We make restaurant equipment and sell it through dealers, who install and service it.
They ask for a waiter robot that carries a tray of food from the kitchen to the tables and comes back.

1. It follows magnetic floor tape 30 to 50 mm wide and stops at 13.56 MHz cards, both of which our dealers already lay. At the table it speaks a recorded line, and it returns when told to.
2. It carries 10 kg on one lift-off tray. The tray has a clear floor of at least 400 x 300 mm, 800 to 1,000 mm above the ground.
3. Aisles are tight. It is at most 600 mm wide and turns on the spot within a 1.2 m circle.
4. It runs at 0.8 m/s fully loaded, on level, dry tile or wood with 2 mm edges and 5 mm hollows.
5. One charge lasts an eight-hour shift, and it recharges overnight. It runs on 24 V, for which dealers stock chargers.
6. An emergency stop works even if the electronics fail. From full speed with a full load it halts within 0.3 m and doesn't tip. Staff can push the robot aside.
7. It notices a person or object straight ahead, at ankle height and at tray height, at least 0.5 m before its foremost edge.
8. It reads as a waiter from across the room: 1.3 to 1.65 m tall, with a friendly face, lit eyes, and arms that carry the tray, in two colours. It is wiped down daily, and drinks get spilled on it.
9. A dealer changes the batteries or the main control board with hand tools, and the body stays on. Two people lift the robot into a van, so it weighs at most 65 kg.
10. We'll build 200 a year. It is a middle-priced product: cost matters, but it stands among guests and must look finished. Our trade is light metalwork and formed plastic. We have no laminating room, and we can pay for injection moulds only where the piece is smaller than a hand.

# The design

## Ten kilos at arm's length

The tray must clear the chest, so its middle lies 291 mm ahead of the body's axis. The payload then pulls forward with 98 N × 0.291 m = 28.5 N m. That moment, a hard stop and the tight turn decide the layout. I reckon with 50 kg empty and 60 kg loaded, both estimates.

| Choice | Taken | Weighed against | Why the other loses |
|---|---|---|---|
| Driven wheels | two in the middle, four castors | two at the rear, 170 mm further back | The tray's corner swings at 697 mm, a 1.39 m circle |
| Wheel mounting | sprung arms | rigid | A rigid wheel between castors hangs free over a 5 mm hollow |
| Castor wheel | 50 mm | 75 mm | It sweeps 12 mm wider, so it must stand that much further in, where the robot tips sooner |
| Battery | lead-acid, 12.4 kg | lithium, about 4 kg | The robot tips in a hard stop (see below) |
| Arms | fixed | powered shoulders | Each would hold 14 N m under a full load, for a motion nobody asks for |
| Skin | formed ABS halves | laminate, or large mouldings | No laminating room; the moulds are far too big |

With the axle under the body, the tray's corner lies 542 mm from the turning centre, so the circle is 1.08 m.

## Grip between four castors

Each motor, bearing housing and wheel rides on a trailing arm that pivots 110 mm ahead of the axle and 44 mm above the floor. A 2.6 N/mm spring, compressed 18 mm, gives 47 N. It acts 158 mm from the pivot, so it puts 47 × 158 / 110 = 67 N on the wheel, and the drive's own weight brings that to about 90 N. Rubber buffers end the travel at 8 mm each way. In a 5 mm hollow about 63 N remains.

Wheels of 140 mm at 110 rpm run at 0.81 m/s. Per wheel:

- **Accelerating:** 0.5 m/s² takes 30 N and rolling about 12 N, so 42 N × 0.07 m / 2 = 1.5 N m. The gearmotor is rated at 2.7 N m.
- **Climbing a 2 mm edge from a standstill:** the front castors carry about 270 N and need 0.43 of that, 116 N, or 4.1 N m a wheel. The motor's peak is 6 N m. Driving forward presses the wheels down to 90 / (1 − 0.4 × 0.6) = 118 N each, which grips with 142 N in all at a friction of 0.6.

The gearhead carries torque and little else. A separate 12 mm axle in two 6901 bearings takes the wheel load.

## Stopping with the power gone

The stop button is in series with the coils of the motor relay and of two spring-applied brakes. Opening it cuts and brakes the drives without any software. Each brake gives 0.12 N m × 51 = 6 N m at the wheel, more than the tyre can hold, so grip sets the distance.

Braking lightens the wheels to 90 / (1 + 0.24) = 73 N each. They then grip with 87 N in all, and 60 kg at 0.806 m/s runs 19.5 J / 87 N = 0.22 m, plus what it rolls before the brakes close.

I estimate the loaded centre of mass 24 mm ahead of the axle and 424 mm up. The stop tips with 87 × 0.424 = 37 N m. Over the trailing front castors, 589 × 0.126 − 145 × 0.15 = 52 N m holds the robot down.

The batteries earn their weight here. They lie behind the axle, and a lithium pack 8.4 kg lighter would lose 8.4 × 9.81 × 0.305 = 25 N m of that.

## A skeleton that carries, a skin that doesn't

An 8 mm chassis plate is thick enough to be tapped for M6 without nuts. Pillars on the castor brackets carry a 4 mm deck, and a welded mast of four 20 × 20 × 1.5 tubes stands on it. The front and rear pairs lie 76 mm apart, so the payload puts 28.5 / 0.076 / 2 = 188 N on each tube, under 2 MPa.

Inside each arm a 22 × 2.5 tube runs from the shoulder to the hand and holds the tray carrier. At the upper arm the payload alone makes 14,300 N mm / 673 mm³ = 21 MPa.

The tray rests on four pads. Its rubber feet drop into holes in the carrier, so it lifts off but doesn't slide.

Base and hips are bonded into one bell. It hangs from the mast at the waist, and four pins in grommets steady its skirt.

## Shaping the pieces for 200 a year

| Pieces | Material | Process, and what it asks |
|---|---|---|
| Base, torso, head, arm shells, sensor bar, hatch | ABS, 2 to 3 mm | formed, routed, painted; most are halves with 3° of draft |
| Band, hips, crown | ABS | formed; sheet takes no sharp step, so raised pieces are lapped on, in the second colour |
| Ribs and tongues | ABS sheet | routed; bonded inside the shells |
| Visor, chest panels | acrylic | formed, routed |
| Seven sensor cups | ABS | moulded, at most 57 mm across |
| Chassis, deck, castor brackets | S235 | laser, powder coat |
| Swing arms | S235, 4 mm | laser, folded; bores reamed after folding |
| Mast, arm cores | S235 tube | sawn or bent, welded |
| Axles, pivot pins | C45 | turned; the pins hardened and ground |
| Bearing housings | aluminium 6061 | turned; bearing seat and spigot in one set-up |
| Tray carrier | aluminium 5052, 4 mm | laser, powder coat |
| Tray | beech, plywood | moulded boards, sawn, routed; laser-cut floor |

Gearmotors, wheels, castors, batteries, sensors, screen, speaker, relay and switches are bought. In a hard stop a front castor carries at most about 222 N with the load centred from side to side, and 222 + 98 = 320 N with it at a front corner; it is rated for 40 kg, or 392 N.

## Eyes, ears and wires

A track sensor and a card reader hang ahead of the chassis, 21 mm above the floor. Three infrared sensors sit low in the base, and four in a bar under the tray.

The main board stands on the back of the mast. One loom climbs the mast to the screen and the eyes. The bar's cable runs on through the hollow right arm. Plugs part the harness at the back buttons, the chest and the bar. The motor leads have slack where the arms swing.

## Built upward, serviced from behind

1. Drives, castors, battery tray and floor sensors go on the chassis; the deck then loads the springs.
2. The mast is bolted on, and the bell is lowered over it.
3. Batteries slide in from behind, and the hatch closes.
4. Screen, arms, chest, back, head, carrier and tray follow.

For new batteries a dealer undoes six hatch screws, two clamp screws and the battery leads. The main board faces the same opening.

## Check against the brief

| Need | Verdict |
|---|---|
| Tape and cards; speech, return | to be tested on the dealers' tape; voice module, speaker and screen are drawn, but their software isn't shown and must be tested too |
| 10 kg; tray floor | floor met: 464 × 336 mm, 906 mm up; all 10 kg over one arm at the front edge make 98 × 459 / 673 = 67 MPa in its tube, of 235; the welds' fatigue must be worked out |
| Width; turning circle | met: 522 mm; 1.08 m; the squarer base (see below) will be at least 588 mm wide, and must be kept within 600 mm |
| 0.8 m/s; edges, hollows | speed not shown: 0.81 m/s is 1% over, which sagging batteries can take; it must be measured near empty, and geared faster if short; floor faults to be tested |
| Eight hours | to be tested with new batteries, missed with worn ones: an estimated mean draw of 48 W × 8 h = 384 Wh, of 480 Wh in new batteries; worn to 80%, they hold just 384 Wh, with nothing left for the scanners, so larger batteries must go in |
| Overnight charge | to be tested: 16 Ah at 2 A is 8 h, and losses, topping up and the scanners' share add to that; if the night is too short, the 2 A must rise |
| Emergency stop | 0.22 m on paper, to be tested; missed with a full load at the tray's front edge, where it can tip (see below) |
| Pushing aside | not shown with power on, the brakes lifted from the screen: the push that turns the motors through their gearheads must be measured; missed with a flat battery or the stop button in, so the brakes need a hand release that springs back, worked from outside; it adds cost |
| Seeing ahead | missed at the sides and at the ankle, to be tested in the middle at tray height: straight ahead of the middle, the sensors' 0.8 m range leaves 0.58 m low down and 0.73 m just under the tray, but the base's beam tilts upward with the skin and is about 0.2 m up at 0.5 m; the sides of the path are covered less, as the outer sensors look 25° or more outward. A level scanner at each height must span the path, at more cost |
| Waiter's looks, height | met: 1.49 m |
| Spills | to be tested; the speaker's grille is open and needs a splash-proof membrane |
| Service from outside | met: the 181 mm batteries and the 156 mm board pass the 216 mm opening; the larger batteries must too |
| 65 kg | about 50 kg by estimate, to be weighed |
| Mould size | met: cups of 57 mm at most |
| Cost | not costed; to be worked out before release |

Weak spots, of which I accept only the last:

- A sideways push of about 30 N at the shoulder lifts two castors of the empty robot. It leans about 5° until the drive wheel, 214 mm out, bears on its buffer. A castor that swivels inward touches the floor 23 mm nearer the middle. All four must even then stand at least as far out as the drive wheels, so their swivels belong 214 + 23 = 237 mm out, in a squarer base; anywhere short of that, it leans further before the wheel catches it. With 49 mm for a castor's sweep, 5 mm of room and a 3 mm wall, that base is at least 2 × 294 = 588 mm wide. What push then topples it has to be worked out and tested.
- A full load at the tray's very front edge uses up the tipping margin. It takes 98 × 0.168 = 16 N m; front castors set 40 mm further forward must win back (589 − 145) × 0.04 = 18 N m, in a longer skirt.
- Nothing sees a table top between the two rows of sensors, so the tape must keep clear of tables. Whether dealers can lay it so is still to be asked; if not, a third row is needed.
- Higher thresholds need a ramp.

The model that follows has none of these changes yet. All of them hold up its release, and each is to be tested, empty and loaded.

design.py (build123d, millimetres) builds the pieces and their assembly, and ends with product, the parts list, where each made piece names the folder of its shop programs. Its other words: bodies: what moves as one, the first standing still; joins: how the copies of a body hold; joints: a tree, each at 0 in the pose drawn; stops: copies that meet at the end of a range; rolls: how it runs on the floor; springs: their two ends; cables: drawn only; order: each copy with the way it comes from, and how far; show: about six seconds of the product at work; along: threaded on before the wire is fixed; carries: the load of its use; yearly: how many are made in a year; spec: the ratings, loads, sizes and flows of such a product; drives: what moves each axis; tools: tool points with their payload; tolerances: datums, sizes and fits that matter, by piece. Part 1 of 4:

FILE: design.py
import math
from bisect import bisect
from functools import cache
from itertools import accumulate, pairwise

from build123d import *


# A tape-guided waiter robot: a sprung two-wheel chassis, a welded mast, fixed arms under a tray, and formed shells.
# It faces -y. Left and right are as one sees them from the front.
LEFT, RIGHT = SIDES = (-1, 1)
FRONT, BACK = HALVES = (-1, 1)

# ---------------------------------------------------------------- sizes of the skin
# Each shell is parted at y = 0 and lofted through rows. A row of an upright body is: z, half width, depth in front,
# depth behind, and how full the section is (55 an ellipse, 100 nearly square) at the front flank, at the front
# crest and behind. Depths behind
BODY_ROWS = (
    (-5, 238, 243, 266, 70, 73, 71),
    (25, 247, 250, 278, 70, 73, 72),
    (50, 252, 257, 284, 70, 73, 73),
    (80, 254, 260, 286, 69, 72, 74),
    (130, 250, 256, 281, 67, 70, 76),
    (190, 241, 246, 259, 66, 68, 79),
    (250, 222, 230, 219, 64, 68, 80),
    (300, 193, 212, 174, 64, 70, 77),
    (350, 153, 189, 137, 67, 75, 73),
    (400, 125, 163, 114, 73, 80, 71),
    (450, 114, 140, 102, 75, 81, 70),
    (520, 115, 117, 96, 75, 79, 70),
    (600, 123, 103, 94, 73, 75, 70),
    (700, 127, 96, 94, 70, 72, 70),
    (800, 119, 88, 86, 70, 72, 71),
    (870, 108, 81, 77, 72, 74, 73),
    (914, 104, 78, 73, 74, 76, 75),
    (945, 104, 78, 73, 74, 76, 75))
TORSO_ROWS = (
    (900, 107, 81, 76, 74, 76, 76),
    (925, 107, 81, 77, 74, 76, 77),
    (975, 110, 90, 84, 74, 76, 81),
    (1025, 122, 99, 84.5, 72, 74, 82),
    (1070, 134, 104, 84.5, 70, 72, 82),
    (1115, 139, 102, 85, 70, 70, 82),
    (1160, 139, 84, 81.5, 72, 72, 80),
    (1192, 135, 64, 72, 72, 72, 76),
    (1213, 115, 52, 60, 68, 68, 70),
    (1224, 82, 47, 51, 62, 62, 62),
    (1231, 56, 44, 46, 56, 56, 56),
    (1243, 44, 43, 43, 55, 55, 55),
    (1265, 43, 43, 43, 55, 55, 55),
    (1295, 43, 43, 43, 55, 55, 55))
HEAD_ROWS = (
    (1262, 24, 28, 24, 55, 55, 55),
    (1272, 44, 54, 45, 55, 52, 55),
    (1289, 58, 77, 59, 56, 48, 55),
    (1317, 77, 92, 77, 59, 44, 56),
    (1350, 85.5, 100, 92, 65, 40, 57),
    (1388, 86.5, 102, 98, 68, 42, 57),
    (1428, 83, 95, 93, 65, 48, 57),
    (1459, 68, 78, 76, 59, 53, 56),
    (1481, 41, 48, 47, 55, 55, 55),
    (1490, 18, 21, 21, 55, 55, 55),
    (1492, 5, 6, 6, 55, 55, 55))
# A row of a limb is: a point of the inner outline, one of the outer outline, half the thickness, and fullness.
UPPER_ARM_ROWS = (  # x, z
    (106, 1098, 106, 1194, 48, 55),
    (128, 1098, 128, 1194, 48, 55),
    (140, 1098, 147, 1194, 48, 55),
    (144, 1096, 165, 1190, 48, 56),
    (146, 1093, 181, 1172, 47, 58),
    (147, 1088, 190, 1140, 45, 60),
    (147, 1078, 193, 1104, 42, 62),
    (147, 1050, 195, 1055, 38, 62),
    (147, 1005, 195, 1005, 35, 62),
    (147, 950, 195, 950, 34, 62),
    (147, 890, 195, 890, 34, 62))
FOREARM_ROWS = (  # forward, z; below the elbow's cuff
    (35, 936, -35, 936, 24, 62),
    (38, 922, -38, 922, 28, 64),
    (41, 910, -41, 908, 31, 70),
    (42, 897, -42, 880, 31, 72),
    (44, 890, -37, 847, 31, 72),
    (49, 886, -12, 823, 31, 70),
    (58, 884, 32, 818, 31, 68),
    (95, 883, 95, 820, 30, 66),
    (160, 882, 160, 825, 26, 64),
    (225, 878, 225, 832, 20, 64),
    (265, 878, 265, 832, 20, 64))
DRAFT = 3  # each half leans in from the parting to leave its forming tool
RUN_ON = 12  # the skin runs on past the parting, where the sheet is trimmed
BOND, BUTT = 0.2, 0.15  # glue lines of a lap, and between two edges
BASE_WALL, WALL, TRIM_WALL = 3, 2.5, 2  # formed walls
RIB, RIB_WIDTH = 8, 16  # ribs bonded into the shells
SEAM_RIB, SEAM_WIDTH, TONGUE_WIDTH = 12, 10, 8  # ribs that lie behind a parting, half under each shell
SEAM_SPAN, FLANK_SPAN, SHOULDER_SPAN, JAW_SPAN = (93, 908), (934, 1078), (1197, 1270), (1278, 1340)  # from z to z
SKIRT_Z, HIP_Z, COLUMN_TOP, WAIST_Z, TORSO_Z = 25, 600, 630, 916, 924
BAND_TOP = [(0, 391), (87, 373), (150, 318), (190, 266), (210, 228)]  # the band's edges from the middle outward: x, z
BAND_FOOT = [(0, 335), (87, 321), (150, 278), (193, 224), (225, 168)]
BAND_DIP = 20  # radius where it turns to run level
# The bib and the nape meet the torso under the strap panels
DOOR_HALF, DOOR_TOP, DOOR_CORNER, HATCH_LAP = 108, 372, 50, 24  # the opening behind, for the batteries and the electrics
HATCH_SCREWS, HATCH_GAP, SEAL, SEAL_AT = ((120, 55), (120, 200), (102, 366)), 1.2, (6, 1.8), 17.5
RIVET_HOLE, RIVET_HEAD, RIVET_DEEP, RIVET_THREAD, RIVET_CAMBER = 6, (9, 1), 8.7, 4.5, 0.05  # M4 blind rivet nuts, as set
CHARGE_PLACE, CHARGE_D, CHARGE_HOLE, CHARGE_FRONT, CHARGE_NUT, CHARGE_CAMBER = (165, 135), 16, 16.2, 11.5, (18, 2), 0.3  # GX16 socket beside the hatch
PANEL_HALF, STRAP, PANEL_CORNER, NECKLINE_CORNER = 87, 26, 24, 14
PANEL_Z, NECKLINE_Z = {FRONT: 997, BACK: 1146}, {FRONT: 1124, BACK: 1180}  # the yoke behind
BIB_LAP, NECK_TOP = 11, 1272
VISOR_CORNERS = 22, 4  # below, above
VISOR_TOP, VISOR_FOOT, CROWN_Z, VISOR_HALF, VISOR_CHEEK, VISOR_LAP = 1456, 1349, 1427, 80, (75, 1370), 7
VISOR_MASK, VISOR_WALL, EYE_HOLE, EYE_HOLE_X = 1, 1.5, (44, 62), 42  # a black mask lies behind the smoked visor
FACE_TOP = 1470  # under the crown
SMILE_Z, SMILE_RADIUS, SMILE_ANGLE, SMILE_BALL, SMILE_DEEP = 1312, 17, 42, 10, 1.2
EAR_AT, EAR_D, EAR_X, EAR_DEEP, EAR_EDGE = (10, 1385), 76, 89, 13, 5
SHOULDER_Z, ROOT_HOLE, ROOT_X, ARM_FOOT, CUFF_Z, WRIST = 1146, 98, 118, 906, 922, 250
GRILLE_Z, GRILLE_HOLE, GRILLE_PITCH = 780, 4, 11

# ---------------------------------------------------------------- sensors
BEZEL_X, BEZEL_Z, BEZEL_D, BEZEL_HOLE, BEZEL_HIGH, BEZEL_RIM, BEZEL_SPIGOT = 197, 119, 57, 50, 4, 3, 8
BEZEL_SINK, BUTTON_CAMBER = 0.08, 0.45  # how far a flat flange or nut lies off the middle of a curved shell
CUP_PLAY = 0.15  # round a cup in its drilled hole
HOOD, HOOD_PITCH, HOOD_HIGH = (12, 10), 19, 9.5  # the two windows of a base sensor
INSERT_D, INSERT_HOLE, INSERT_LIP = 47, 45, 0.8
LENS, LENS_HIGH = (8.4, 29.5), 7.2  # the upright lens of a bar sensor
IR_BODY, IR_SCREWS, IR_EAR, IR_EAR_WIDE = (13, 29.5, 7), 37, 1.5, 7.5  # GP2Y0A21 pattern, 44.5 over its ears
CUP_WALL, BOSS_D, PILOT_D = 2, 5, 1.7
BAR_PLAN = [(63, -408), (150, -367), (150, -272)]  # corners of the bar's underside
BAR_POST, BAR_EDGE, BAR_SLOT_Z, BAR_SLOTS_X = 60, 4, 854, (37, 112)
BAR_CABLE = 92, 842  # x, z of the socket behind
BAR_POSTS = [(side * x, y) for x, y in ((45, -365), (120, -295)) for side in SIDES]

# ---------------------------------------------------------------- tray
TRAY_Y, TRAY_HALF, TRAY_HIGH, TRAY_FLARE, TRAY_BOARD = -291, (240, 176), 33, 18, 10  # half sizes at its underside
TRAY_ARCH, TRAY_PROUD, TRAY_EDGE, GRIP, GRIP_AT = 68, 2, 2, (92, 25), 36  # measured up the slant of an end
TRAY_FLOOR, FLOOR_LIP, TRAY_GROOVE = 4, 4, 5  # the floor's groove runs out at the corners
DOWEL, DOWEL_OUT, DOWELS_Z = (5, 25), 6, (15, 26)
CARRIER_Z, CARRIER, CARRIER_SIZE, CARRIER_Y, PAD = 886, 4, (404, 324), -284, 12
PAD_PITCH, FOOT_PITCH, FOOT_D, FOOT_HIGH, CARRIER_WINDOW, CARRIER_WINDOW_Y = (372, 282), (372, 198), 20, 18, (260, 90), -204  # the tray's feet drop into the carrier
FLOOR_Z = CARRIER_Z + CARRIER + PAD
TRAY_Z = FLOOR_Z - FLOOR_LIP

PLATE, BEND = 4, 4  # steel plate and its inner bend radius
EDGE_BREAK = 0.3  # milled round both faces of the chassis and of the tray carrier; not drawn
CLEAR = {3: 3.4, 4: 4.5, 5: 5.5, 6: 6.6, 8: 9}  # clearance holes
CHASSIS_Z, CHASSIS, DECK_Z, PILLAR_D = 27, 8, 225, 16
CHASSIS_PLAN = [(69, -120), (69, -90), (82, -90), (82, -120), (150, -120), (150, 73), (183, 73), (183, 118), (94, 118), (94, 240), (40, 268)]
CHASSIS_TOP, DECK_TOP = CHASSIS_Z + CHASSIS, DECK_Z + PLATE
DECK_SIZE, DECK_Y, DECK_WINDOW, MAST_WINDOW, DECK_GROMMET = (280, 356), 12, (100, 76), (70, 60), (92, 54)
CLINCH_SHANK, CLINCH_BODY = (8.7, 0.9), (11, 4)  # M6 self-clinching nuts
CASTOR_H, CASTOR_D, CASTOR_W, CASTOR_PLATE, CASTOR_HOLES, CASTOR_TRAIL, CASTOR_SHEET = 70, 50, 20, 60, 48, 23, 2
CASTOR_AT = {FRONT: (116, 173), BACK: (148, 171)}  # as far out as lets each wheel swivel 5 clear of the skirt
BRACKET, BRACKET_WIDTH, BRACKET_FOOT, BRACKET_BOLT, BRACKET_BOLTS, BRACKET_TONGUE = 6, 70, 98, 75, 44, 41  # from the swivel
RISER_LONG, RISER_HIGH = 45, CASTOR_H - CHASSIS_TOP  # bright flat bar 45 x 35
SKIRT_RIB_Z, SKIRT_EAR, WHEEL_ROOM, SKIRT_PIN, SKIRT_PIN_TIP, SKIRT_PIN_THREAD = 84, 34, (9, 160), (12, 22), (4, 14), 12
BATTERY, BATTERY_REAR, TERMINAL_AT, TERMINAL_HIGH = (77, 181, 167), 238, (27, 78), 6  # they lie one on the other, with their terminals toward the hatch
TRAY_SHEET, TRAY_LIP, FRONT_LIP, TRAY_SCREWS, TRAY_EAR = 3, 135, 100, (140, 52), 24  # the tray is open behind, where the batteries slide out
FOAM, FOAM_SIZE, FOAM_CORNER, FOAM_GAP = 5, (56, 20), 3, 3.5  # pads on the lips and under the clamp take up the batteries' tolerance
CLAMP, CLAMP_WIDE, CLAMP_HOOK, CLAMP_FOOT, CLAMP_SCREWS = 3, 60, 32, 30, (36, 21)
SERVICE_Y, SERVICE_Z, SERVICE_SIZE, SERVICE_SHEET, SERVICE_FOOT, SERVICE_PITCH, SERVICE_SCREWS = 186, 249, (112, 36), 2, 28, 22, 96
NOSE_SIZE, NOSE_Y, NOSE, NOSE_SCREWS = (124, 138), -163, 3, (90, -108)
TRACK_SENSOR, TRACK_Y, TRACK_SCREWS, CARD_READER, CARD_Y, CARD_SCREWS = (124, 30, 14), -216, 100, (80, 52, 14), -162, 64

# ---------------------------------------------------------------- drive unit; its z runs outward from the gearhead's face
WHEEL_D, WHEEL_W, TREAD, WHEEL_AT, HUB_D, HUB_LONG = 140, 36, 12, 60, 30, 20
AXLE_Z, MOTOR_X = WHEEL_D / 2, 154
MOTOR_D, GEARHEAD, MOTOR_CAN, ENCODER, MOTOR_BOSS, MOTOR_BOSS_HIGH, MOTOR_PCD, MOTOR_THREAD = 42, 50, 67, 14, 25, 2.5, 32, 8
BRAKE_D, BRAKE_LONG = 37, 20  # on the motor's tail; 0.12 N m there is 6 N m at the wheel
SHAFT_D, SHAFT_FLAT, SHAFT_LONG, FLAT_LONG, SET_SCREW, SET_SCREWS_AT = 8, 7, 22, 16, 6, (10.5, 18)
AXLE_D, AXLE_SHOULDER, BEARING_OD, BEARING_W, RING_OD, SPACER, SPACER_OD = 12, 15.5, 24, 6, 15.8, 11, 15  # bearings 6901-2RS
AXLE_COLLAR, COLLAR_END, BEARING_AT, KEY_HOLE = 19, 26, 28, 5
HOUSING_D, HOUSING_BORE, HOUSING_PILOT, END_PLAY, CAP, CAP_BORE = 44, 20, 1.3, 0.2, 2, 20
HOUSING_END = BEARING_AT + 2 * BEARING_W + SPACER
HUB_AT = HOUSING_END + SPACER
AXLE_END = HUB_AT + HUB_LONG - 0.5
KEY, KEY_LONG, KEY_SEAT, KEY_ROOF = 4, 14, 3.5, 7.8  # DIN 6885 A for a 12 mm shaft
PIVOT_Y, PIVOT_Z, PIVOT_D, BUSH_OD, BUSH_LONG, BUSH_FLANGE, SIDE_PLAY = -110, 44, 10, 12, 7, (18, 1), 0.5  # low, so that drive and brake change the wheel's load little
CLIP, CLIP_GROOVE, CLIP_PLAY, PIN_END = 1, (9.6, 1.1), 0.35, 3  # DIN 471 10 x 1
ARM_WIDE, ARM_WEB_Z, ARM_ENDS, ARM_EAR_Y, ARM_EYE, ARM_LIP, ARM_NARROW, WHEEL_TRAVEL = 84, 106, (-70, 66), -26, 13, 18, 50, 8
SWING = round(math.degrees(math.asin(WHEEL_TRAVEL / -PIVOT_Y)), 1)
PIVOT_DOWEL, PIVOT_DOWELS, PIVOT_DOWEL_Y = (6, 16), 54, -83  # they keep the wheels parallel: both blocks are lined up on one bar, and reamed together with the chassis
SPRING_AT, SPRING_OD, SPRING_WIRE, SPRING_COILS, SPRING_FREE = (130, 48), 32, 3, 13, 133  # 2.6 N/mm; its 47 N as fitted and the drive's weight put 90 N on the wheel
SPRING_PILOT = 24, 22  # the guide rod's head, which centres it
STEM_D, STEM_FOOT, STEM_THREAD, BUFFER, BUFFER_BORE, SOCKET_HOLE = 8, 74, 16, 4, 7.7, 22
SPRING_Z = ARM_WEB_Z + PLATE
PIVOT_X = MOTOR_X + PLATE - ARM_WIDE / 2
PIVOT_BLOCK = ARM_WIDE - 2 * (PLATE + BUSH_FLANGE[1] + SIDE_PLAY)

# ---------------------------------------------------------------- mast, arms and head frame
TUBE, TUBE_WALL, TUBE_CORNER, UPRIGHTS = 20, 1.5, 2, (110, 76)
FOOT_SIZE, THICK_PLATE, FOOT_SCREWS, MAST_TOP, TOP_SIZE = (150, 150), 6, (60, 126), 1162, (136, 102)
WAIST_PLATE_LONG, CHEST_LUGS, CHEST_Z, BELT_ROOM, RIB_TAIL = 196, (164, 60), 1080, 3, 14
BELT_SCREW, WAIST_SCREW, CHEST_SCREW = (79, 40), (91, 21), (75, 20)  # behind the parting, each with a clear way up for the driver
MAST_Z, MAST_FACE = DECK_TOP + THICK_PLATE, (UPRIGHTS[1] + TUBE) / 2
LIGHT_PLATE, SCREEN_PLATE_SIZE, SPEAKER_PLATE_SIZE, BOARD_PLATE_SIZE = 3, (124, 152), (124, 80), (158, 94)
SCREEN, SCREEN_Z, SCREEN_GLASS, SCREEN_SCREWS, SCREEN_CORNER = (166, 100, 44), 1068, (154, 86), (56, 64), 8
BACK_POSTS, BACK_POST, SPOT_FACE = (70, 130), 30, 10
BUTTON_X, BUTTON_Z, BUTTON_D = 23, 968, 22  # 22.3 mm panel holes, IEC 60947-5-1
SPEAKER_W, SPEAKER_CUT, SPEAKER_SCREWS, SPEAKER_DEEP, SPEAKER_MAGNET, SPEAKER_FLANGE = 66, 61, 53, 33, 45, 1
ARM_X, FOREARM_Z, CORE_D, CORE_WALL, CORE_BEND, CORE_START, CORE_END = 171, 855, 22, 2.5, 44, 42, 310
BLOCK, BLOCK_X, BLOCK_BOLTS, BLOCK_THREAD, BLOCK_DOWEL = (54, 32, 20), 55, 37, 17, (4, 8)
CARRIER_SCREWS, CABLE_EXIT = (135, 295), 200  # forward of the shoulders
CABLE_HOLE, POST_D, POST_SPIGOT, POST_THREAD, SLEEVE, PLUG_LONG = 10, 12, 8, 12, (10, 5.3), 30
POST_LONG, CORE_BORE = CARRIER_Z - FOREARM_Z - CORE_D / 2, CORE_D - 2 * CORE_WALL
FOREARM_NOTCHES = ((CARRIER_SCREWS[0], 1), (CABLE_EXIT, -1))  # for the tray post above, and the cable below
ARM_RIBS_Z, FOREARM_RIB_AT = (935, 975), 80
HAND_THICK, HAND_EDGE, FINGER, FINGER_TIPS, FINGER_ROOT, FINGER_GROOVE = 30, 3, 13, (96, 108, 114, 108), 62, 6
NECK_TUBE, NECK_WALL, HEAD_Z, HEAD_FRAME_SIZE, HEAD_SHEET = 32, 2, 1342, (64, 26, 68), 4
HEAD_SCREWS_Z, HEAD_POST, SHELF, SHELF_SCREW = (1383, 1399), 40, 6, (23, -14)
EYE_AT, EYE_TURN, EYE_ARC, EYE_OPEN, EYE_STROKE, PUPIL = (41, -67, 1400), 26, (16, 24.5), 38, 8, 25
EYE_BOARD, EYE_SHIFT, EYE_CORNER, EYE_SCREWS, EYE_POST, EYE_MASK, EYE_LENS = (54, 64), -3, 20, (-25, 19), 10, 3, 2
EYE_SHEET, EYE_BRACKET, EYE_FOOT, EYE_WINDOW, LED_WELL = 1.5, (54, 62), 18, (28, 22), 4

# ---------------------------------------------------------------- electrics
PCB, BOARD_POST, PCB_HOLE = 1.6, 8, 3.2
MAIN_BOARD, MAIN_HOLES, MAIN_Z = (156, 92), (146, 82), 310  # it stands on the mast and faces the hatch
MAIN_PLUGS = {  # x, y on the board
    "power": (-61, 38), "charger": (-47, 38), "stop": (-36, 38), "switch": (-26, 38), "eye left": (-16, 38), "eye right": (-6, 38), "screen": (7, 38),
    "bar": (25, 38), "relay": (41, 38), "radio": (56, 38), "driver right": (-71, 15), "brake right": (-71, 0), "encoder right": (-71, -14),
    "driver left": (71, 15), "brake left": (71, 0), "encoder left": (71, -14),
    "base right": (-56, -38), "track": (-36, -38), "base middle": (-16, -38), "voice": (4, -38), "card": (30, -38), "base left": (56, -38)}
DRIVER_BOARD, DRIVER_HOLES, DRIVER_AT = (54, 84), (46, 76), (88, 122)
DRIVER_PLUGS = {"supply": (0, 35), "motor": (0, -35), "signal": (-22, 20)}
EYE_PLUG, TERMINAL_PITCH, TERMINAL_PLUG, LOOM_Z = (EYE_SHIFT, -22), 5.08, 12, 378
LEAD_HOLE, LOOM_HOLE, GROMMET_WALL, GROMMET_LIP = 16, 20, 3, 2  # in the deck, and in the mast's plates
LEAD_BUNDLE, LOOM_BUNDLE, TIE, TIE_HEAD = 9, 12, (3.6, 1.2), (4.6, 6.4, 6.2)
LINK_D, LINK_HOLE, LINK_FRONT, LINK_BACK, LINK_NUT, LINK_SEAT, LINK_PLUG = 12, 12.2, 9.5, 10, (14, 2), 1.6, 34  # GX12 sockets and plugs, where the harness parts
WAIST_LINK, CHEST_LINK = (32, 12), (26, 0)
# Boxed modules on the deck: size, place and turn. Each has two ears, and its sockets on top.
MODULES = {"Relay": ((30, 30, 32), (32, 106), 0), "Terminal block": ((40, 22, 18), (-28, 106), 0), "Voice module": ((56, 42, 16), (-108, -10), 90), "Radio module": ((46, 30, 12), (108, -10), 90)}
MODULE_EAR, MODULE_FLANGE, MODULE_SOCKET = 7, 2, 4

# Screws in tapped metal take medium thread lock, which a hand key undoes.
STANDARD = {
    "Bracket bolt": "ISO4762 M6x50", "Pivot dowel": f"ISO2338 {PIVOT_DOWEL[0]}x{PIVOT_DOWEL[1]}", "Pin screw, thread lock": f"ISO4026 M5x{SET_SCREW}",
    "Castor screw": "ISO7380 M6x20", "Castor nut": "ISO10511 M6", "Deck screw": "ISO7380 M6x16", "Mast screw": "ISO4762 M6x16", "Mast nut": "CLINCH M6",
    "Housing screw, thread lock": "ISO4762 M4x60", "Set screw, thread lock": f"ISO4026 M5x{SET_SCREW}", "Wheel screw, thread lock": "ISO7380 M5x12",
    "Buffer washer": "ISO7089 M8", "Guide nut": "ISO10511 M8", "Battery screw": "ISO4762 M6x12",
    "Panel screw": "ISO7380 M4x8", "Nose screw": "ISO7380 M4x8", "Module screw": "ISO7380 M4x8", "Screen screw": "ISO7380 M4x8",
    "Back screw": "ISO7380 M4x8", "Standoff nut": "ISO10511 M4", "Bar screw": "ISO7380 M4x10", "Board screw": "ISO7045 M3x6", "Speaker screw": "ISO7045 M3x6", "Eye screw": "ISO7045 M3x8",
    "Shoulder bolt": "ISO4762 M8x20", "Shoulder dowel": f"ISO2338 {BLOCK_DOWEL[0]}x{BLOCK_DOWEL[1]}", "Carrier screw, rear": "ISO7380 M5x16", "Carrier screw, front": "ISO7380 M5x40",
    "Skirt screw": "ISO7380 M5x16", "Waist screw": "ISO7380 M4x25", "Rib screw": "ISO7380 M4x16", "Rib washer": "DIN137 M4", "Shelf screw": "ISO7380 M4x10",
    "Sensor screw": "TAPPING 2.2x6.5", "Hatch screw": "ISO7380 M4x12", "Eye bracket screw": "TAPPING 2.9x9.5", "Tray pad": f"FOOT {FOOT_D}x{PAD}", "Tray foot": f"FOOT {FOOT_D}x{FOOT_HIGH}"}

# ================================================================ lofts, sections and places on the skin
UP, DOWN = (Align.CENTER, Align.CENTER, Align.MIN), (Align.CENTER, Align.CENTER, Align.MAX)
FAR = 400  # clear of any piece


def flowing(rows, step):
    """Rows at even steps on a smooth curve through the given ones."""
    spans = [math.dist(a[:6], b[:6]) for a, b in pairwise(rows)]
    rates = [[(q - p) / h for p, q in zip(a, b)] for (a, b), h in zip(pairwise(rows), spans)]
    slopes = [*rates, rates[-1]]
    for _ in range(20):
        for i, (g, h) in enumerate(pairwise(spans), 1):
            slopes[i] = [(3 * (h * p + g * q) - h * a - g * b) / (2 * (g + h)) for p, q, a, b in zip(rates[i - 1], rates[i], slopes[i - 1], slopes[i + 1])]
    run, out = [0, *accumulate(spans)], []
    count = round(run[-1] / step)
    for s in (run[-1] * i / count for i in range(count + 1)):
        k = min(bisect(run, s), len(spans)) - 1
        h, t = spans[k], (s - run[k]) / spans[k]
        out.append(tuple((1 + 2 * t) * (1 - t) ** 2 * a + t * (1 - t) ** 2 * h * p + t * t * (3 - 2 * t) * b + t * t * (t - 1) * h * q for a, b, p, q in zip(rows[k], rows[k + 1], slopes[k], slopes[k + 1])))
    return tuple(out)


def upright(rows, step):
    return flowing([(-half, z, half, z, front, back, flank, crest, rear, rear) for z, half, front, back, flank, crest, rear in rows], step)


def limb(rows, step):
    return flowing([(*row[:5], row[4], *[row[5]] * 4) for row in rows], step)


BODY, TORSO, HEAD = upright(BODY_ROWS, 28), upright(TORSO_ROWS, 14), upright(HEAD_ROWS, 13)
UPPER_ARM, FOREARM = limb(UPPER_ARM_ROWS, 12), limb(FOREARM_ROWS, 14)


def quarter(row, half):
    """A quarter of a row's section from the parting to the crest, as across + i depth."""
    depth, flank, crest = (row[4], row[6] / 100, row[7] / 100) if half == FRONT else (row[5], row[8] / 100, row[9] / 100)
    wide, lean = math.dist(row[:2], row[2:4]) / 2, math.tan(math.radians(DRAFT))
    a, b, c, d = complex(wide, 0), complex(wide - lean * flank * depth, flank * depth), complex(crest * wide, depth), complex(0, depth)
    return [(1 - t) ** 3 * a + 3 * t * (1 - t) ** 2 * b + 3 * t * t * (1 - t) * c + t**3 * d for t in (i / 300 for i in range(301))]


def half_section(row, half, run_on, count=14):
    """Points at even steps from one side over the crest to the other."""
    fine = quarter(row, half)
    if run_on:
        fine.insert(0, fine[0] + run_on * complex(math.tan(math.radians(DRAFT)), -1))
    run = [0, *accumulate(abs(q - p) for p, q in pairwise(fine))]
    spots = [(min(bisect(run, s), len(run) - 1) - 1, s) for s in (run[-1] * k / count for k in range(count + 1))]
    points = [fine[i] + (fine[i + 1] - fine[i]) * (s - run[i]) / (run[i + 1] - run[i]) for i, s in spots]
    a, b = Vector(row[0], 0, row[1]), Vector(row[2], 0, row[3])
    return [(a + b) / 2 + (b - a).normalized() * p.real + Vector(0, half * p.imag, 0) for p in [-p.conjugate() for p in points[:-1]] + points[::-1]]


@cache
def skin(rows, half, out=0):
    """The solid inside the skin, grown by out: its front or back half, or all of it for half = 0."""
    if half:
        grid = [half_section(row, half, RUN_ON) for row in rows]
    else:
        grid = [half_section(row, FRONT, 0)[:-1] + half_section(row, BACK, 0)[:0:-1] for row in rows]
    wires, count = [], len(grid[0])
    outward = math.copysign(1, (grid[0][14] - grid[0][0]).cross(grid[1][0] - grid[0][0]).dot(grid[0][0] - grid[0][28]))
    for i, (row, line) in enumerate(zip(rows, grid)):
        points = []
        for j, point in enumerate(line):
            across = line[min(j + 1, count - 1)] - line[max(j - 1, 0)] if half else line[(j + 1) % count] - line[j - 1]
            normal = across.cross(grid[min(i + 1, len(rows) - 1)][j] - grid[max(i - 1, 0)][j]).normalized()
            points.append(point + normal * outward * out)
        if i in (0, len(rows) - 1):  # the end sections stay flat
            square = Vector(row[1] - row[3], 0, row[2] - row[0]).normalized()
            level = sum(p.dot(square) for p in points) / count
            points = [p + square * (level - p.dot(square)) for p in points]
        curve = Edge.make_spline(points, periodic=not half, parameters=list(range(count + (not half))))
        wires.append(Wire([curve, Edge.make_line(points[-1], points[0])] if half else [curve]))
    return Solid.make_loft(wires)


def shell(rows, half, inner, outer, low, high, left=-FAR, right=FAR, seam=BOND):
    """The wall between two offsets of the skin, trimmed at the parting, at two heights and at two sides."""
    with BuildPart() as wall:
        add(skin(rows, half, outer))
        with Locations(((left + right) / 2, half * (FAR + seam) / 2, low)):
            Box(right - left, FAR, high - low, align=UP, mode=Mode.INTERSECT)
        add(skin(rows, half, inner), mode=Mode.SUBTRACT)
    return wall.part


def section_of(rows, half, out, plane):
    """The skin's section on a plane, in the plane's own coordinates."""
    cut = skin(rows, half, out) & Face.make_rect(8 * FAR, 8 * FAR, plane)
    face = plane.to_local_coords(cut.faces()[0])
    return face if face.normal_at().Z > 0 else -face


def depth_at(rows, half, x, z):
    k = min(max(bisect([row[1] for row in rows], z) - 2, 0), len(rows) - 4)
    near = rows[k:k + 4]
    weights = [math.prod((z - other[1]) / (row[1] - other[1]) for other in near if other is not row) for row in near]
    curve = quarter([sum(w * v for w, v in zip(weights, column)) for column in zip(*near)], half)
    p, q = next((p, q) for p, q in pairwise(curve) if q.real <= abs(x))
    return p.imag + (q.imag - p.imag) * (p.real - abs(x)) / (p.real - q.real)


def facing(at, normal):
    """A plane whose z is the normal and whose y points upward."""
    return Plane(at, Vector(0, 0, 1).cross(Vector(normal)), normal)


def on_skin(rows, half, x, z):
    """The plane that touches an upright body at x, z; its own z points outward."""
    slopes = [depth_at(rows, half, x - dx, z - dz) - depth_at(rows, half, x + dx, z + dz) for dx, dz in ((0.5, 0), (0, 0.5))]
    return facing((x, half * depth_at(rows, half, x, z), z), (slopes[0], half, slopes[1]))


def both_sides(points):
    """The right half of an outline, and its mirror image."""
    return [*points, *[(-x, y) for x, y in reversed(points) if x]]


def grid(pitch, middle=(0, 0)):
    return [(middle[0] + i * pitch[0] / 2, middle[1] + j * pitch[1] / 2) for j in (-1, 1) for i in (-1, 1)]


def pair(x, y):
    return [(side * x, y) for side in SIDES]


def bent_strip(plane, points, thick, radius):
    """The section of a bent sheet whose mid-line runs through the points."""
    with BuildSketch(plane) as strip:
        with BuildLine():
            FilletPolyline(*points, radius=radius + thick / 2)
        trace(line_width=thick)
    return strip.sketch


def tapped_hole(d, deep):
    """A blind thread, at its major diameter, with the tap drill and its point beyond it; it opens at z = 0."""
    core, bottom = (d - PITCH[d]) / 2, deep + 3 * PITCH[d]
    with BuildPart() as hole:
        with BuildSketch(Plane.XZ):
            Polygon((0, 0), (0, -bottom - core * POINT), (core, -bottom), (core, -deep), (d / 2, -deep), (d / 2, 0), align=None)
        revolve(axis=Axis.Z)
    return hole.part


def blind_hole(d, deep):
    """It opens at z = 0, or on a slanted face near it, and ends in the drill's point."""
    with BuildPart() as hole:
        with BuildSketch(Plane.XZ):
            Polygon((0, d), (0, -deep - d / 2 * POINT), (d / 2, -deep), (d / 2, d), align=None)
        revolve(axis=Axis.Z)
    return hole.part


PITCH = {3: 0.5, 4: 0.7, 5: 0.8, 6: 1, 8: 1.25}
POINT = math.tan(math.radians(31))  # a 118 degree drill's point, for each mm of radius
FLARE = math.tan(math.radians(TRAY_FLARE))

# ---------------------------------------------------------------- where things sit
BEZELS = [on_skin(BODY, FRONT, x, BEZEL_Z) for x in (-BEZEL_X, 0, BEZEL_X)]
HATCH_HOLES = [on_skin(BODY, BACK, *spot) for screw in HATCH_SCREWS for spot in pair(*screw)]
CHARGE_SOCKET = on_skin(BODY, BACK, *CHARGE_PLACE)
STOP_BUTTON, POWER_BUTTON = [on_skin(TORSO, BACK, side * BUTTON_X, BUTTON_Z) for side in SIDES]
BACK_SEATS = [(x, z, round(depth_at(TORSO, BACK, x, z) - 0.5, 1)) for x, z in grid(BACK_POSTS, (0, SCREEN_Z))]  # x, z, and the spot face's y
HEAD_SEATS = [(0, z, round(depth_at(HEAD, BACK, 0, z) - 0.6, 1)) for z in HEAD_SCREWS_Z]
SMILE_Y = round(SMILE_DEEP - SMILE_BALL / 2 / on_skin(HEAD, FRONT, 0, SMILE_Z).z_dir.dot(Vector(0, -1, 0)) - depth_at(HEAD, FRONT, 0, SMILE_Z), 1)  # the cutter's centre
GRILLE = [(0, GRILLE_Z)] + [(ring * GRILLE_PITCH * math.cos(a), GRILLE_Z + ring * GRILLE_PITCH * math.sin(a)) for ring in (1, 2) for a in (k * math.pi / 3 / ring for k in range(6 * ring))]
BAR_Z = CARRIER_Z - BAR_POST - WALL


def on_bar(x):
    """The plane of the bar's facet at a slot."""
    (x0, y0), (x1, y1) = BAR_PLAN[:2]
    turn, lean = math.atan2(y1 - y0, x1 - x0) * (abs(x) > x0), math.radians(DRAFT)
    out = Vector(math.copysign(math.sin(turn), x), -math.cos(turn), 0)
    return facing(Vector(x, y0 + math.tan(turn) * (abs(x) - x0), BAR_SLOT_Z) + out * math.tan(lean) * (BAR_SLOT_Z - BAR_Z), out * math.cos(lean) - Vector(0, 0, math.sin(lean)))


BAR_SLOTS = [on_bar(x) for x in sorted(side * x for x in BAR_SLOTS_X for side in SIDES)]
LEAN = math.tan(math.radians(DRAFT))
BAR_SOCKET = facing((BAR_CABLE[0], BAR_PLAN[2][1] + LEAN * (BAR_CABLE[1] - BAR_Z), BAR_CABLE[1]), (0, 1, -LEAN))
CASTORS = [spot for half, (x, y) in CASTOR_AT.items() for spot in pair(x, half * y)]
LOWER_PILLARS = [(x - math.copysign(CASTOR_HOLES / 2, x), y - math.copysign(CASTOR_HOLES / 2, y)) for x, y in CASTORS]
CASTOR_BOLTS = [spot for castor in CASTORS for spot in grid((CASTOR_HOLES, CASTOR_HOLES), castor)]
BRACKET_HOLES = [(x + side * BRACKET_BOLTS / 2, y - math.copysign(BRACKET_BOLT, y)) for x, y in CASTORS for side in SIDES]
SKIRT_PINS = [(x, y + math.copysign(BRACKET_TONGUE, y)) for x, y in CASTORS]
PIVOT_DOWEL_HOLES = [(x + side * PIVOT_DOWELS / 2, y) for x, y in pair(PIVOT_X, PIVOT_DOWEL_Y) for side in SIDES]
GUIDE_RODS = [(side * SPRING_AT[0], SPRING_AT[1]) for side in SIDES]
TRAY_HOLES, CLAMP_HOLES = pair(TRAY_SCREWS[0] / 2, TRAY_SCREWS[1]), pair(CLAMP_SCREWS[0] / 2, BATTERY_REAR + CLAMP_SCREWS[1])
SERVICE_HOLES = [(side * SERVICE_SCREWS / 2, SERVICE_Y - SERVICE_FOOT + 8) for side in SIDES]
NOSE_HOLES = [(side * NOSE_SCREWS[0] / 2, NOSE_SCREWS[1]) for side in SIDES]
NOSE_SENSOR_HOLES = [(side * pitch / 2, y) for pitch, y in ((TRACK_SCREWS, TRACK_Y), (CARD_SCREWS, CARD_Y)) for side in SIDES]
MAST_HOLES = [(x * FOOT_SCREWS[0], half * FOOT_SCREWS[1] / 2) for half in HALVES for x in (-1, 0, 1)]
DRIVER_POSTS = [spot for side in SIDES for spot in grid(DRIVER_HOLES, (side * DRIVER_AT[0], DRIVER_AT[1]))]
MODULES_AT = {name: Pos(*spot, DECK_TOP) * Rot(0, 0, turn) for name, (_, spot, turn) in MODULES.items()}
MODULE_HOLES = [tuple((place * Pos(side * (MODULES[name][0][0] / 2 + MODULE_EAR), 0)).position)[:2] for name, place in MODULES_AT.items() for side in SIDES]
BELT_HOLES, WAIST_HOLES, CHEST_HOLES, DECK_GROMMETS = pair(*BELT_SCREW), pair(*WAIST_SCREW), pair(*CHEST_SCREW), pair(*DECK_GROMMET)
SHOULDER_HOLES = grid((2 * BLOCK_X, BLOCK_BOLTS))
CARRIER_HOLES = [(side * ARM_X, -forward) for forward in CARRIER_SCREWS for side in SIDES]
SHELF_HOLES = [(side * SHELF_SCREW[0], SHELF_SCREW[1]) for side in SIDES]
EYES = [facing((side * EYE_AT[0], *EYE_AT[1:]), Vector(0, -1, 0).rotate(Axis.Z, side * EYE_TURN)) for side in SIDES]  # the boards' front faces
EYE_BACK = PCB + EYE_POST  # from there to the bracket
EYE_BRACKETS = [Location(Plane((eye * Pos(side * EYE_SHIFT, HEAD_Z + SHELF - EYE_AT[2], -EYE_BACK)).position, eye.x_dir, (0, 0, 1))) for side, eye in zip(SIDES, EYES)]
EYE_FOOT_HOLES = [(side * EYE_BRACKET[0] / 4, EYE_FOOT - 7) for side in SIDES]
ARC_LEDS = [(EYE_ARC[0] * math.cos(a), EYE_ARC[1] * math.sin(a)) for a in (math.radians(EYE_OPEN + k * (360 - 2 * EYE_OPEN) / 14) for k in range(15))]
EYE_LEDS = ARC_LEDS + [(0, 0)] + [(PUPIL / 3 * math.cos(k * math.pi / 4), PUPIL / 3 * math.sin(k * math.pi / 4)) for k in range(8)]


# ================================================================ shells
def make_base_front():
    with BuildPart() as base:
        add(shell(BODY, FRONT, -BASE_WALL, 0, SKIRT_Z, COLUMN_TOP, seam=BUTT))
        with Locations(*BEZELS):
            Cylinder(BEZEL_HOLE / 2, 30, mode=Mode.SUBTRACT)
    return base.part


def door_outline(lap=0):
    """The opening in the base's back, widened by lap; it is open below."""
    with BuildSketch(Plane.XZ) as outline:
        RectangleRounded(2 * (DOOR_HALF + lap), 2 * (DOOR_TOP + lap), DOOR_CORNER + lap)
    return outline.sketch


def make_base_back():
    with BuildPart() as base:
        add(shell(BODY, BACK, -BASE_WALL, 0, SKIRT_Z, COLUMN_TOP, seam=BUTT))
        extrude(door_outline(), FAR, both=True, mode=Mode.SUBTRACT)
        with Locations(*HATCH_HOLES):
            Cylinder(RIVET_HOLE / 2, 20, mode=Mode.SUBTRACT)
        with Locations(CHARGE_SOCKET):
            Cylinder(CHARGE_HOLE / 2, 20, mode=Mode.SUBTRACT)
    return base.part


def make_hatch():
    with BuildPart() as hatch:
        add(shell(BODY, BACK, HATCH_GAP, HATCH_GAP + WALL, SKIRT_Z, HIP_Z))
        extrude(door_outline(HATCH_LAP), FAR, both=True, mode=Mode.INTERSECT)
        with Locations(*HATCH_HOLES):
            Cylinder(CLEAR[4] / 2, 20, mode=Mode.SUBTRACT)
    return hatch.part


def make_hatch_seal():
    """Foam tape round the opening keeps spills out; the hatch squeezes it by a third."""
    with BuildPart() as seal:
        add(shell(BODY, BACK, 0, SEAL[1], SKIRT_Z, HIP_Z))
        extrude(door_outline(SEAL_AT + SEAL[0]), FAR, both=True, mode=Mode.INTERSECT)
        extrude(door_outline(SEAL_AT), FAR, both=True, mode=Mode.SUBTRACT)
    return seal.part


def band_outline():
    with BuildSketch(Plane.XZ) as outline:
        with BuildLine():
            top, foot = [Spline(*sorted(both_sides(edge))) for edge in (BAND_TOP, BAND_FOOT)]
            for end, side in enumerate(SIDES):
                Polyline(top @ end, (side * FAR, BAND_TOP[-1][1]), (side * FAR, BAND_FOOT[-1][1]), foot @ end)
        make_face()
        fillet([v for v in outline.vertices() if abs(v.X) < FAR - 1], BAND_DIP)
    return outline.sketch


def make_band_front():
    with BuildPart() as band:
        add(shell(BODY, FRONT, BOND, BOND + TRIM_WALL, BEZEL_Z, HIP_Z, seam=BUTT))
        extrude(band_outline(), FAR, both=True, mode=Mode.INTERSECT)
    return band.part


def make_band_right():
    """Runs on level from the parting to the hatch."""
    return shell(BODY, BACK, BOND, BOND + TRIM_WALL, BAND_FOOT[-1][1], BAND_TOP[-1][1], DOOR_HALF + HATCH_LAP + 1, seam=BUTT)


def make_band_left():
    with BuildPart() as band:
        add(mirror(make_band_right(), Plane.YZ, mode=Mode.PRIVATE))
    return band.part


def make_hip_front():
    with BuildPart() as hip:
        add(shell(BODY, FRONT, BOND, BOND + WALL, HIP_Z, WAIST_Z - BUTT, seam=BUTT))
        with BuildSketch(Plane.XZ):
            with Locations(*GRILLE):
                Circle(GRILLE_HOLE / 2)
        extrude(amount=FAR, mode=Mode.SUBTRACT)
    return hip.part


def make_hip_back():
    return shell(BODY, BACK, BOND, BOND + WALL, HIP_Z, WAIST_Z - BUTT, seam=BUTT)


def neckline(half, lap, corner):
    """The opening between the straps, widened by lap."""
    with BuildSketch(Plane.XZ) as opening:
        with Locations((0, NECKLINE_Z[half] - 2 * lap + FAR / 2)):
            RectangleRounded(2 * (PANEL_HALF - STRAP + lap), FAR, corner)
    return opening.sketch


def torso_opening(half):
    return neckline(half, BIB_LAP + 2, 11)


def torso_half(half):
    with BuildPart() as torso:
        add(shell(TORSO, half, -WALL, 0, TORSO_Z + BOND, NECK_TOP))
        extrude(torso_opening(half), FAR, both=True, mode=Mode.SUBTRACT)
        with Locations((0, 0, SHOULDER_Z)):
            Cylinder(ROOT_HOLE / 2, FAR, rotation=(0, 90, 0), mode=Mode.SUBTRACT)
    return torso.part


def make_torso_front():
    return torso_half(FRONT)


def screen_window():
    with BuildSketch(Plane.XZ) as window:
        with Locations((0, SCREEN_Z)):
            RectangleRounded(SCREEN[0] + 2, SCREEN[1] + 2, SCREEN_CORNER + 1)
    return window.sketch


def make_torso_back():
    with BuildPart() as torso:
        add(torso_half(BACK))
        extrude(screen_window(), FAR, both=True, mode=Mode.SUBTRACT)
        with Locations(STOP_BUTTON, POWER_BUTTON):
            Cylinder((BUTTON_D + 0.3) / 2, 20, mode=Mode.SUBTRACT)
        with Locations(*[facing((x, y, z), (0, 1, 0)) for x, z, y in BACK_SEATS]):
            Cylinder(SPOT_FACE / 2, 5, align=UP, mode=Mode.SUBTRACT)
            Cylinder(CLEAR[4] / 2, 20, mode=Mode.SUBTRACT)
    return torso.part


def neck_half(half):
    reach = PANEL_HALF - STRAP + BIB_LAP
    return shell(TORSO, half, -WALL, 0, NECKLINE_Z[half] - BIB_LAP, NECK_TOP, -reach, reach)


def make_bib():
    return neck_half(FRONT)


def make_nape():
    return neck_half(BACK)


def panel_outline(half):
    with BuildSketch(Plane.XZ) as outline:
        with Locations((0, PANEL_Z[half] + FAR / 2)):
            RectangleRounded(2 * PANEL_HALF, FAR, PANEL_CORNER)
    return outline.sketch


def strap_panel(half):
    """Covers the joint between torso and neck, and is bonded to both."""
    with BuildPart() as panel:
        add(shell(TORSO, half, BOND, BOND + TRIM_WALL, TORSO_Z, NECK_TOP))
        extrude(panel_outline(half), FAR, both=True, mode=Mode.INTERSECT)
        extrude(neckline(half, 0, NECKLINE_CORNER), FAR, both=True, mode=Mode.SUBTRACT)
    return panel.part


def make_chest_panel():
    return strap_panel(FRONT)


def make_yoke():
    return strap_panel(BACK)


def visor_outline(inset=0):
    with BuildSketch(Plane.XZ) as outline:
        with BuildLine():
            ThreePointArc((-VISOR_HALF, CROWN_Z), (0, VISOR_TOP), (VISOR_HALF, CROWN_Z))
            ThreePointArc((-VISOR_CHEEK[0], VISOR_CHEEK[1]), (0, VISOR_FOOT), VISOR_CHEEK)
            for side in SIDES:
                Line((side * VISOR_HALF, CROWN_Z), (side * VISOR_CHEEK[0], VISOR_CHEEK[1]))
        make_face()
        fillet(outline.vertices().group_by(Axis.Y)[0], VISOR_CORNERS[0])
        fillet(outline.vertices().group_by(Axis.Y)[-1], VISOR_CORNERS[1] + 1.5 * inset)
        if inset:
            offset(amount=-inset)
    return outline.sketch


def brow_outline():
    """The arch in the crown's rim, which the visor fills."""
    with BuildSketch(Plane.XZ) as outline:
        with BuildLine():
            arch = ThreePointArc((-VISOR_HALF, CROWN_Z + BOND), (0, VISOR_TOP + BOND), (VISOR_HALF, CROWN_Z + BOND))
            ends = [arch @ 1 + arch % 1 * 30, arch @ 0 - arch % 0 * 30]
            Polyline(arch @ 1, *ends, arch @ 0)
        make_face()
    return outline.sketch


def head_half(half, top):
    with BuildPart() as head:
        add(shell(HEAD, half, -WALL, 0, NECK_TOP + BOND, top))
        with Locations((0, *EAR_AT)):
            Cylinder(EAR_D / 2 + BOND, FAR, rotation=(0, 90, 0), mode=Mode.SUBTRACT)
    return head.part


def make_face_shell():
    with BuildPart() as face:
        add(head_half(FRONT, FACE_TOP))
        extrude(visor_outline(VISOR_LAP), FAR, mode=Mode.SUBTRACT)
        middle = Axis((0, SMILE_Y, SMILE_Z + SMILE_RADIUS), (0, 1, 0))
        with BuildSketch(Plane((0, SMILE_Y, SMILE_Z), (0, 1, 0), (1, 0, 0)), mode=Mode.PRIVATE) as lips:
            Circle(SMILE_BALL / 2)
        revolve(lips.sketch.rotate(middle, -SMILE_ANGLE), middle, 2 * SMILE_ANGLE, mode=Mode.SUBTRACT)
        with Locations(*[Pos(0, SMILE_Y, SMILE_Z + SMILE_RADIUS) * Rot(0, side * SMILE_ANGLE, 0) * Pos(0, 0, -SMILE_RADIUS) for side in SIDES]):
            Sphere(SMILE_BALL / 2 - 0.01, rotation=(0, 0, 90), mode=Mode.SUBTRACT)
    return face.part


def make_head_back():
    with BuildPart() as head:
        add(head_half(BACK, CROWN_Z - BOND))
        with Locations(*[facing((x, y, z), (0, 1, 0)) for x, z, y in HEAD_SEATS]):
            Cylinder(SPOT_FACE / 2, 5, align=UP, mode=Mode.SUBTRACT)
            Cylinder(CLEAR[4] / 2, 20, mode=Mode.SUBTRACT)
    return head.part


def make_crown():
    with BuildPart() as crown:
        add(skin(HEAD, 0, BOND + TRIM_WALL))
        split(bisect_by=Plane.XY.offset(CROWN_Z))
        add(skin(HEAD, 0, BOND), mode=Mode.SUBTRACT)
        extrude(brow_outline(), FAR, mode=Mode.SUBTRACT)
    return crown.part


def eye_windows():
    with BuildSketch(Plane.XZ) as windows:
        with Locations(*[(side * EYE_HOLE_X, EYE_AT[2]) for side in SIDES]):
            SlotOverall(EYE_HOLE[1], EYE_HOLE[0], rotation=90)
    return windows.sketch


def make_visor_mask():
    """Hides the inside of the head, and has a window before each eye."""
    with BuildPart() as mask:
        add(shell(HEAD, FRONT, BOND, BOND + VISOR_MASK, NECK_TOP, FACE_TOP))
        extrude(visor_outline(), FAR, mode=Mode.INTERSECT)
        extrude(eye_windows(), FAR, mode=Mode.SUBTRACT)
    return mask.part


def make_visor():
    with BuildPart() as visor:
        add(shell(HEAD, FRONT, 2 * BOND + VISOR_MASK, 2 * BOND + VISOR_MASK + VISOR_WALL, NECK_TOP, FACE_TOP))
        extrude(visor_outline(), FAR, mode=Mode.INTERSECT)
    return visor.part


def ear_form(inset, below=0):
    with BuildPart() as form:
        with BuildSketch(Plane.XY.offset(-below)):
            Circle(EAR_D / 2 - inset + below * math.tan(math.radians(DRAFT)))
        extrude(amount=EAR_DEEP + below - inset, taper=DRAFT)
        fillet(form.edges().group_by(Axis.Z)[-1], EAR_EDGE - inset)
    return form.part


@cache
def make_ear():
    with BuildPart() as ear:
        add(ear_form(0))
        add(ear_form(TRIM_WALL, 1), mode=Mode.SUBTRACT)
    return ear.part

@cache
def make_upper_arm_a():
    """The front of the right arm, and the back of the left."""
    return shell(UPPER_ARM, FRONT, -TRIM_WALL, 0, ARM_FOOT, NECK_TOP, ROOT_X, seam=BUTT)


@cache
def make_upper_arm_b():
    with BuildPart() as arm:
        add(mirror(make_upper_arm_a(), Plane.XZ, mode=Mode.PRIVATE))
    return arm.part


@cache
def make_forearm_a():
    """Its x points forward. The seam lies upright, and has a notch for the tray post and one for the cable."""
    with BuildPart() as arm:
        add(shell(FOREARM, FRONT, -TRIM_WALL, 0, COLUMN_TOP, CUFF_Z, -FAR / 2, WRIST - BOND, BUTT))
        with Locations(*[(forward, 0, FOREARM_Z + way * 30) for forward, way in FOREARM_NOTCHES]):
            Cylinder((POST_D + 1) / 2, 40, mode=Mode.SUBTRACT)
    return arm.part


@cache
def make_forearm_b():
    with BuildPart() as arm:
        add(mirror(make_forearm_a(), Plane.XZ, mode=Mode.PRIVATE))
    return arm.part


def finger_lines():
    return [(k - 1.5) * FINGER - 1 for k in range(4)]


def hand_outline():
    lines, top = finger_lines(), CARRIER_Z - FOREARM_Z
    with BuildSketch() as outline:
        with BuildLine():
            tips = [(tip - FINGER / 2, y) for tip, y in zip(FINGER_TIPS, lines)]
            Polyline((tips[3][0], lines[3] + FINGER / 2), (74, lines[3] + FINGER / 2), (62, top), (28, top), (14, 22), (0, 22), (0, -22), (14, -22),
                     (30, lines[0] - FINGER / 2), (tips[0][0], lines[0] - FINGER / 2))
            Polyline((tips[0][0], lines[0] - FINGER / 2), *[(tip, y) for tip, y in zip(FINGER_TIPS, lines)][1:3], (tips[3][0], lines[3] + FINGER / 2))
        make_face()
        fillet([v for v in outline.vertices() if v.X > 1], 9)
        fillet(outline.vertices().group_by(Axis.X)[0], HAND_EDGE + 1)
    return outline.sketch


@cache
def make_hand():
    """Lies beside the sensor bar; the carrier's sleeve stands in it. x forward, y up"""
    with BuildPart() as hand:
        extrude(hand_outline(), HAND_THICK / 2, both=True)
        fillet([e for level in (0, -1) for e in hand.edges().group_by(Axis.Z)[level]], HAND_EDGE)
        for side in SIDES:
            for low, high in pairwise(finger_lines()):
                with Locations((FINGER_ROOT, (low + high) / 2, side * (HAND_THICK / 2 + 1))):
                    Sphere(FINGER_GROOVE / 2, mode=Mode.SUBTRACT)
                    Cylinder(FINGER_GROOVE / 2, FAR, rotation=(0, 90, 0), align=UP, mode=Mode.SUBTRACT)
        with BuildSketch(Plane.XY):
            bore, deep = CORE_D / 2 + 0.1, CORE_END - WRIST + 1
            Polygon((0, 0), (deep + bore * POINT, 0), (deep, bore), (0, bore), align=None)
        revolve(axis=Axis.X, mode=Mode.SUBTRACT)
        with Locations((CARRIER_SCREWS[1] - WRIST, 0, 0)):
            Cylinder(SLEEVE[0] / 2 + 0.1, FAR, rotation=(-90, 0, 0), align=UP, mode=Mode.SUBTRACT)
    return hand.part


def bar_form(inset, above=0):
    with BuildPart() as form:
        with BuildSketch(Plane.XY.offset(BAR_Z + inset)):
            Polygon(*both_sides(BAR_PLAN), align=None)
            if inset:
                offset(amount=-inset * (1 - math.tan(math.radians(DRAFT))), kind=Kind.INTERSECTION)
        extrude(amount=CARRIER_Z + above - BAR_Z - inset, taper=-DRAFT)
        fillet([e for e in form.edges() if e.center().Z < CARRIER_Z + above - 1], BAR_EDGE - inset)
    return form.part


def make_sensor_bar():
    with BuildPart() as bar:
        add(bar_form(0, -BOND))
        add(bar_form(WALL, 1), mode=Mode.SUBTRACT)
        with Locations(*BAR_SLOTS):
            Cylinder(INSERT_HOLE / 2, 10, mode=Mode.SUBTRACT)
        with Locations(*[(x, y, BAR_Z) for x, y in BAR_POSTS]):
            Cylinder(CLEAR[4] / 2, 10, mode=Mode.SUBTRACT)
        with Locations(BAR_SOCKET):
            Cylinder(LINK_HOLE / 2, 12, mode=Mode.SUBTRACT)
    return bar.part


def sensor_cup(outer, hole, face, inside, deep, seat):
    """A moulded cup with two screw bosses. The flange lies on z = 0 and is face high; the hollow reaches up to inside."""
    with BuildPart() as cup:
        with BuildSketch():
            Circle(outer / 2)
        extrude(amount=face, taper=2)
        with BuildSketch():
            Circle(hole / 2 - CUP_PLAY)
        extrude(amount=-deep, taper=0.6)
        with BuildSketch(Plane.XY.offset(inside)):
            Circle(hole / 2 - CUP_WALL - 0.2)
        extrude(amount=-deep - inside, taper=-0.6, mode=Mode.SUBTRACT)
        fillet([e for e in cup.edges() if abs(e.center().Z - inside) < 0.01 and e.length < math.pi * (hole - CUP_WALL)], CUP_WALL / 4)
        with BuildSketch(Plane.XY.offset(inside)):
            with Locations((0, IR_SCREWS / 2), (0, -IR_SCREWS / 2)):
                Circle(BOSS_D / 2 - 0.1)
        extrude(amount=seat - inside, taper=0.6)
        with Locations((0, IR_SCREWS / 2, seat), (0, -IR_SCREWS / 2, seat)):
            Cylinder(PILOT_D / 2, inside - seat, align=UP, mode=Mode.SUBTRACT)
    return cup.part


BEZEL_FACE = BEZEL_HIGH - 1.5
BEZEL_SEAT, INSERT_SEAT = BEZEL_FACE - HOOD_HIGH, INSERT_LIP - LENS_HIGH


@cache
def make_bezel():
    with BuildPart() as bezel:
        add(sensor_cup(BEZEL_D, BEZEL_HOLE, BEZEL_HIGH, 0, BEZEL_SPIGOT, BEZEL_SEAT))
        with BuildSketch(Plane.XY.offset(BEZEL_FACE)):
            Circle(BEZEL_D / 2 - BEZEL_RIM - 1)
        extrude(amount=BEZEL_HIGH - BEZEL_FACE, taper=-30, mode=Mode.SUBTRACT)
        fillet(bezel.edges().group_by(Axis.Z)[-1], 1)
        with BuildSketch():
            with Locations((0, HOOD_PITCH / 2), (0, -HOOD_PITCH / 2)):
                RectangleRounded(HOOD[0] + 0.6, HOOD[1] + 0.6, 0.6)
        extrude(amount=BEZEL_HIGH, mode=Mode.SUBTRACT)
    return bezel.part


@cache
def make_slot_insert():
    with BuildPart() as insert:
        add(sensor_cup(INSERT_D, INSERT_HOLE, INSERT_LIP, INSERT_LIP - CUP_WALL, -INSERT_SEAT, INSERT_SEAT))
        with BuildSketch(Plane.XY.offset(INSERT_LIP)):
            RectangleRounded(LENS[0] + 0.6, LENS[1] + 0.6, 0.6)
        extrude(amount=-CUP_WALL, mode=Mode.SUBTRACT)
    return insert.part


# ---------------------------------------------------------------- ribs that are bonded into the shells
def half_plane(half):
    return Face.make_rect(2 * FAR, FAR, Plane((0, half * (FAR / 2 + BOND), 0)))


def whole_section(rows, out, plane):
    """The sections of both halves, joined across the parting."""
    front, back = [(section_of(rows, half, out, plane) & half_plane(half)).edges().sort_by(SortBy.LENGTH)[-1] for half in HALVES]
    links = [Edge.make_line(a, b) for a, b in zip(front.vertices().sort_by(Axis.X), back.vertices().sort_by(Axis.X))]
    face = Face(Wire([front, links[0], back, links[1]]))
    return face if face.normal_at().Z > 0 else -face


def make_skirt_rib():
    """Runs round the skirt from one side of the hatch to the other; its four ears drop over the skirt pins."""
    level = Plane.XY.offset(SKIRT_RIB_Z + RIB)
    with BuildSketch() as beside_wheels:
        Rectangle(2 * FAR, WHEEL_ROOM[1])
        add(section_of(BODY, 0, -BASE_WALL - WHEEL_ROOM[0], level), mode=Mode.INTERSECT)
    with BuildPart() as rib:
        with BuildSketch():
            Rectangle(2 * FAR, 2 * FAR)
            add(section_of(BODY, 0, -BASE_WALL - RIB_WIDTH, level), mode=Mode.SUBTRACT)
            add(beside_wheels.sketch, mode=Mode.SUBTRACT)
            Rectangle(2 * DOOR_HALF + 4, FAR, align=(Align.CENTER, Align.MIN), mode=Mode.SUBTRACT)
            for x, y in SKIRT_PINS:
                SlotCenterPoint((x, y + math.copysign(50, y)), (x, y), SKIRT_EAR)
            add(whole_section(BODY, -BASE_WALL - BOND / 2, level), mode=Mode.INTERSECT)
            with Locations(*SKIRT_PINS):
                Circle(SKIRT_PIN[0] / 2 + GROMMET_WALL, mode=Mode.SUBTRACT)
        extrude(amount=RIB)
    return rib.part


def seam_strip(rows, outer, inner, span):
    """The outline of a rib behind the right parting, between two offsets of the skin; its y is the height."""
    side = Plane.XZ.offset(SEAM_RIB / 2)
    with BuildSketch() as strip:
        with Locations((0, span[0])):
            Rectangle(FAR, span[1] - span[0], align=(Align.MIN, Align.MIN))
        add(section_of(rows, FRONT, outer - BOND / 2, side), mode=Mode.INTERSECT)
        add(section_of(rows, FRONT, inner, side), mode=Mode.SUBTRACT)
    return strip.sketch


@cache
def make_seam_rib():
    """Bonds the halves of the base and of the hips into one closed shell."""
    inner = -BASE_WALL - SEAM_WIDTH
    with BuildPart() as rib:
        with BuildSketch():
            add(seam_strip(BODY, -BASE_WALL, inner, (SEAM_SPAN[0], COLUMN_TOP + 1)))
            add(seam_strip(BODY, BOND, inner, (COLUMN_TOP + 1, SEAM_SPAN[1])))
        extrude(amount=SEAM_RIB)
    return rib.part


@cache
def tongue(rows, span):
    """Bonded into a front shell, it closes the parting and locates the edge of the back one."""
    with BuildPart() as rib:
        extrude(seam_strip(rows, -WALL, -WALL - TONGUE_WIDTH, span), SEAM_RIB)
    return rib.part


def make_flank_tongue():
    return tongue(TORSO, FLANK_SPAN)


def make_shoulder_tongue():
    return tongue(TORSO, SHOULDER_SPAN)


def make_jaw_tongue():
    return tongue(HEAD, JAW_SPAN)
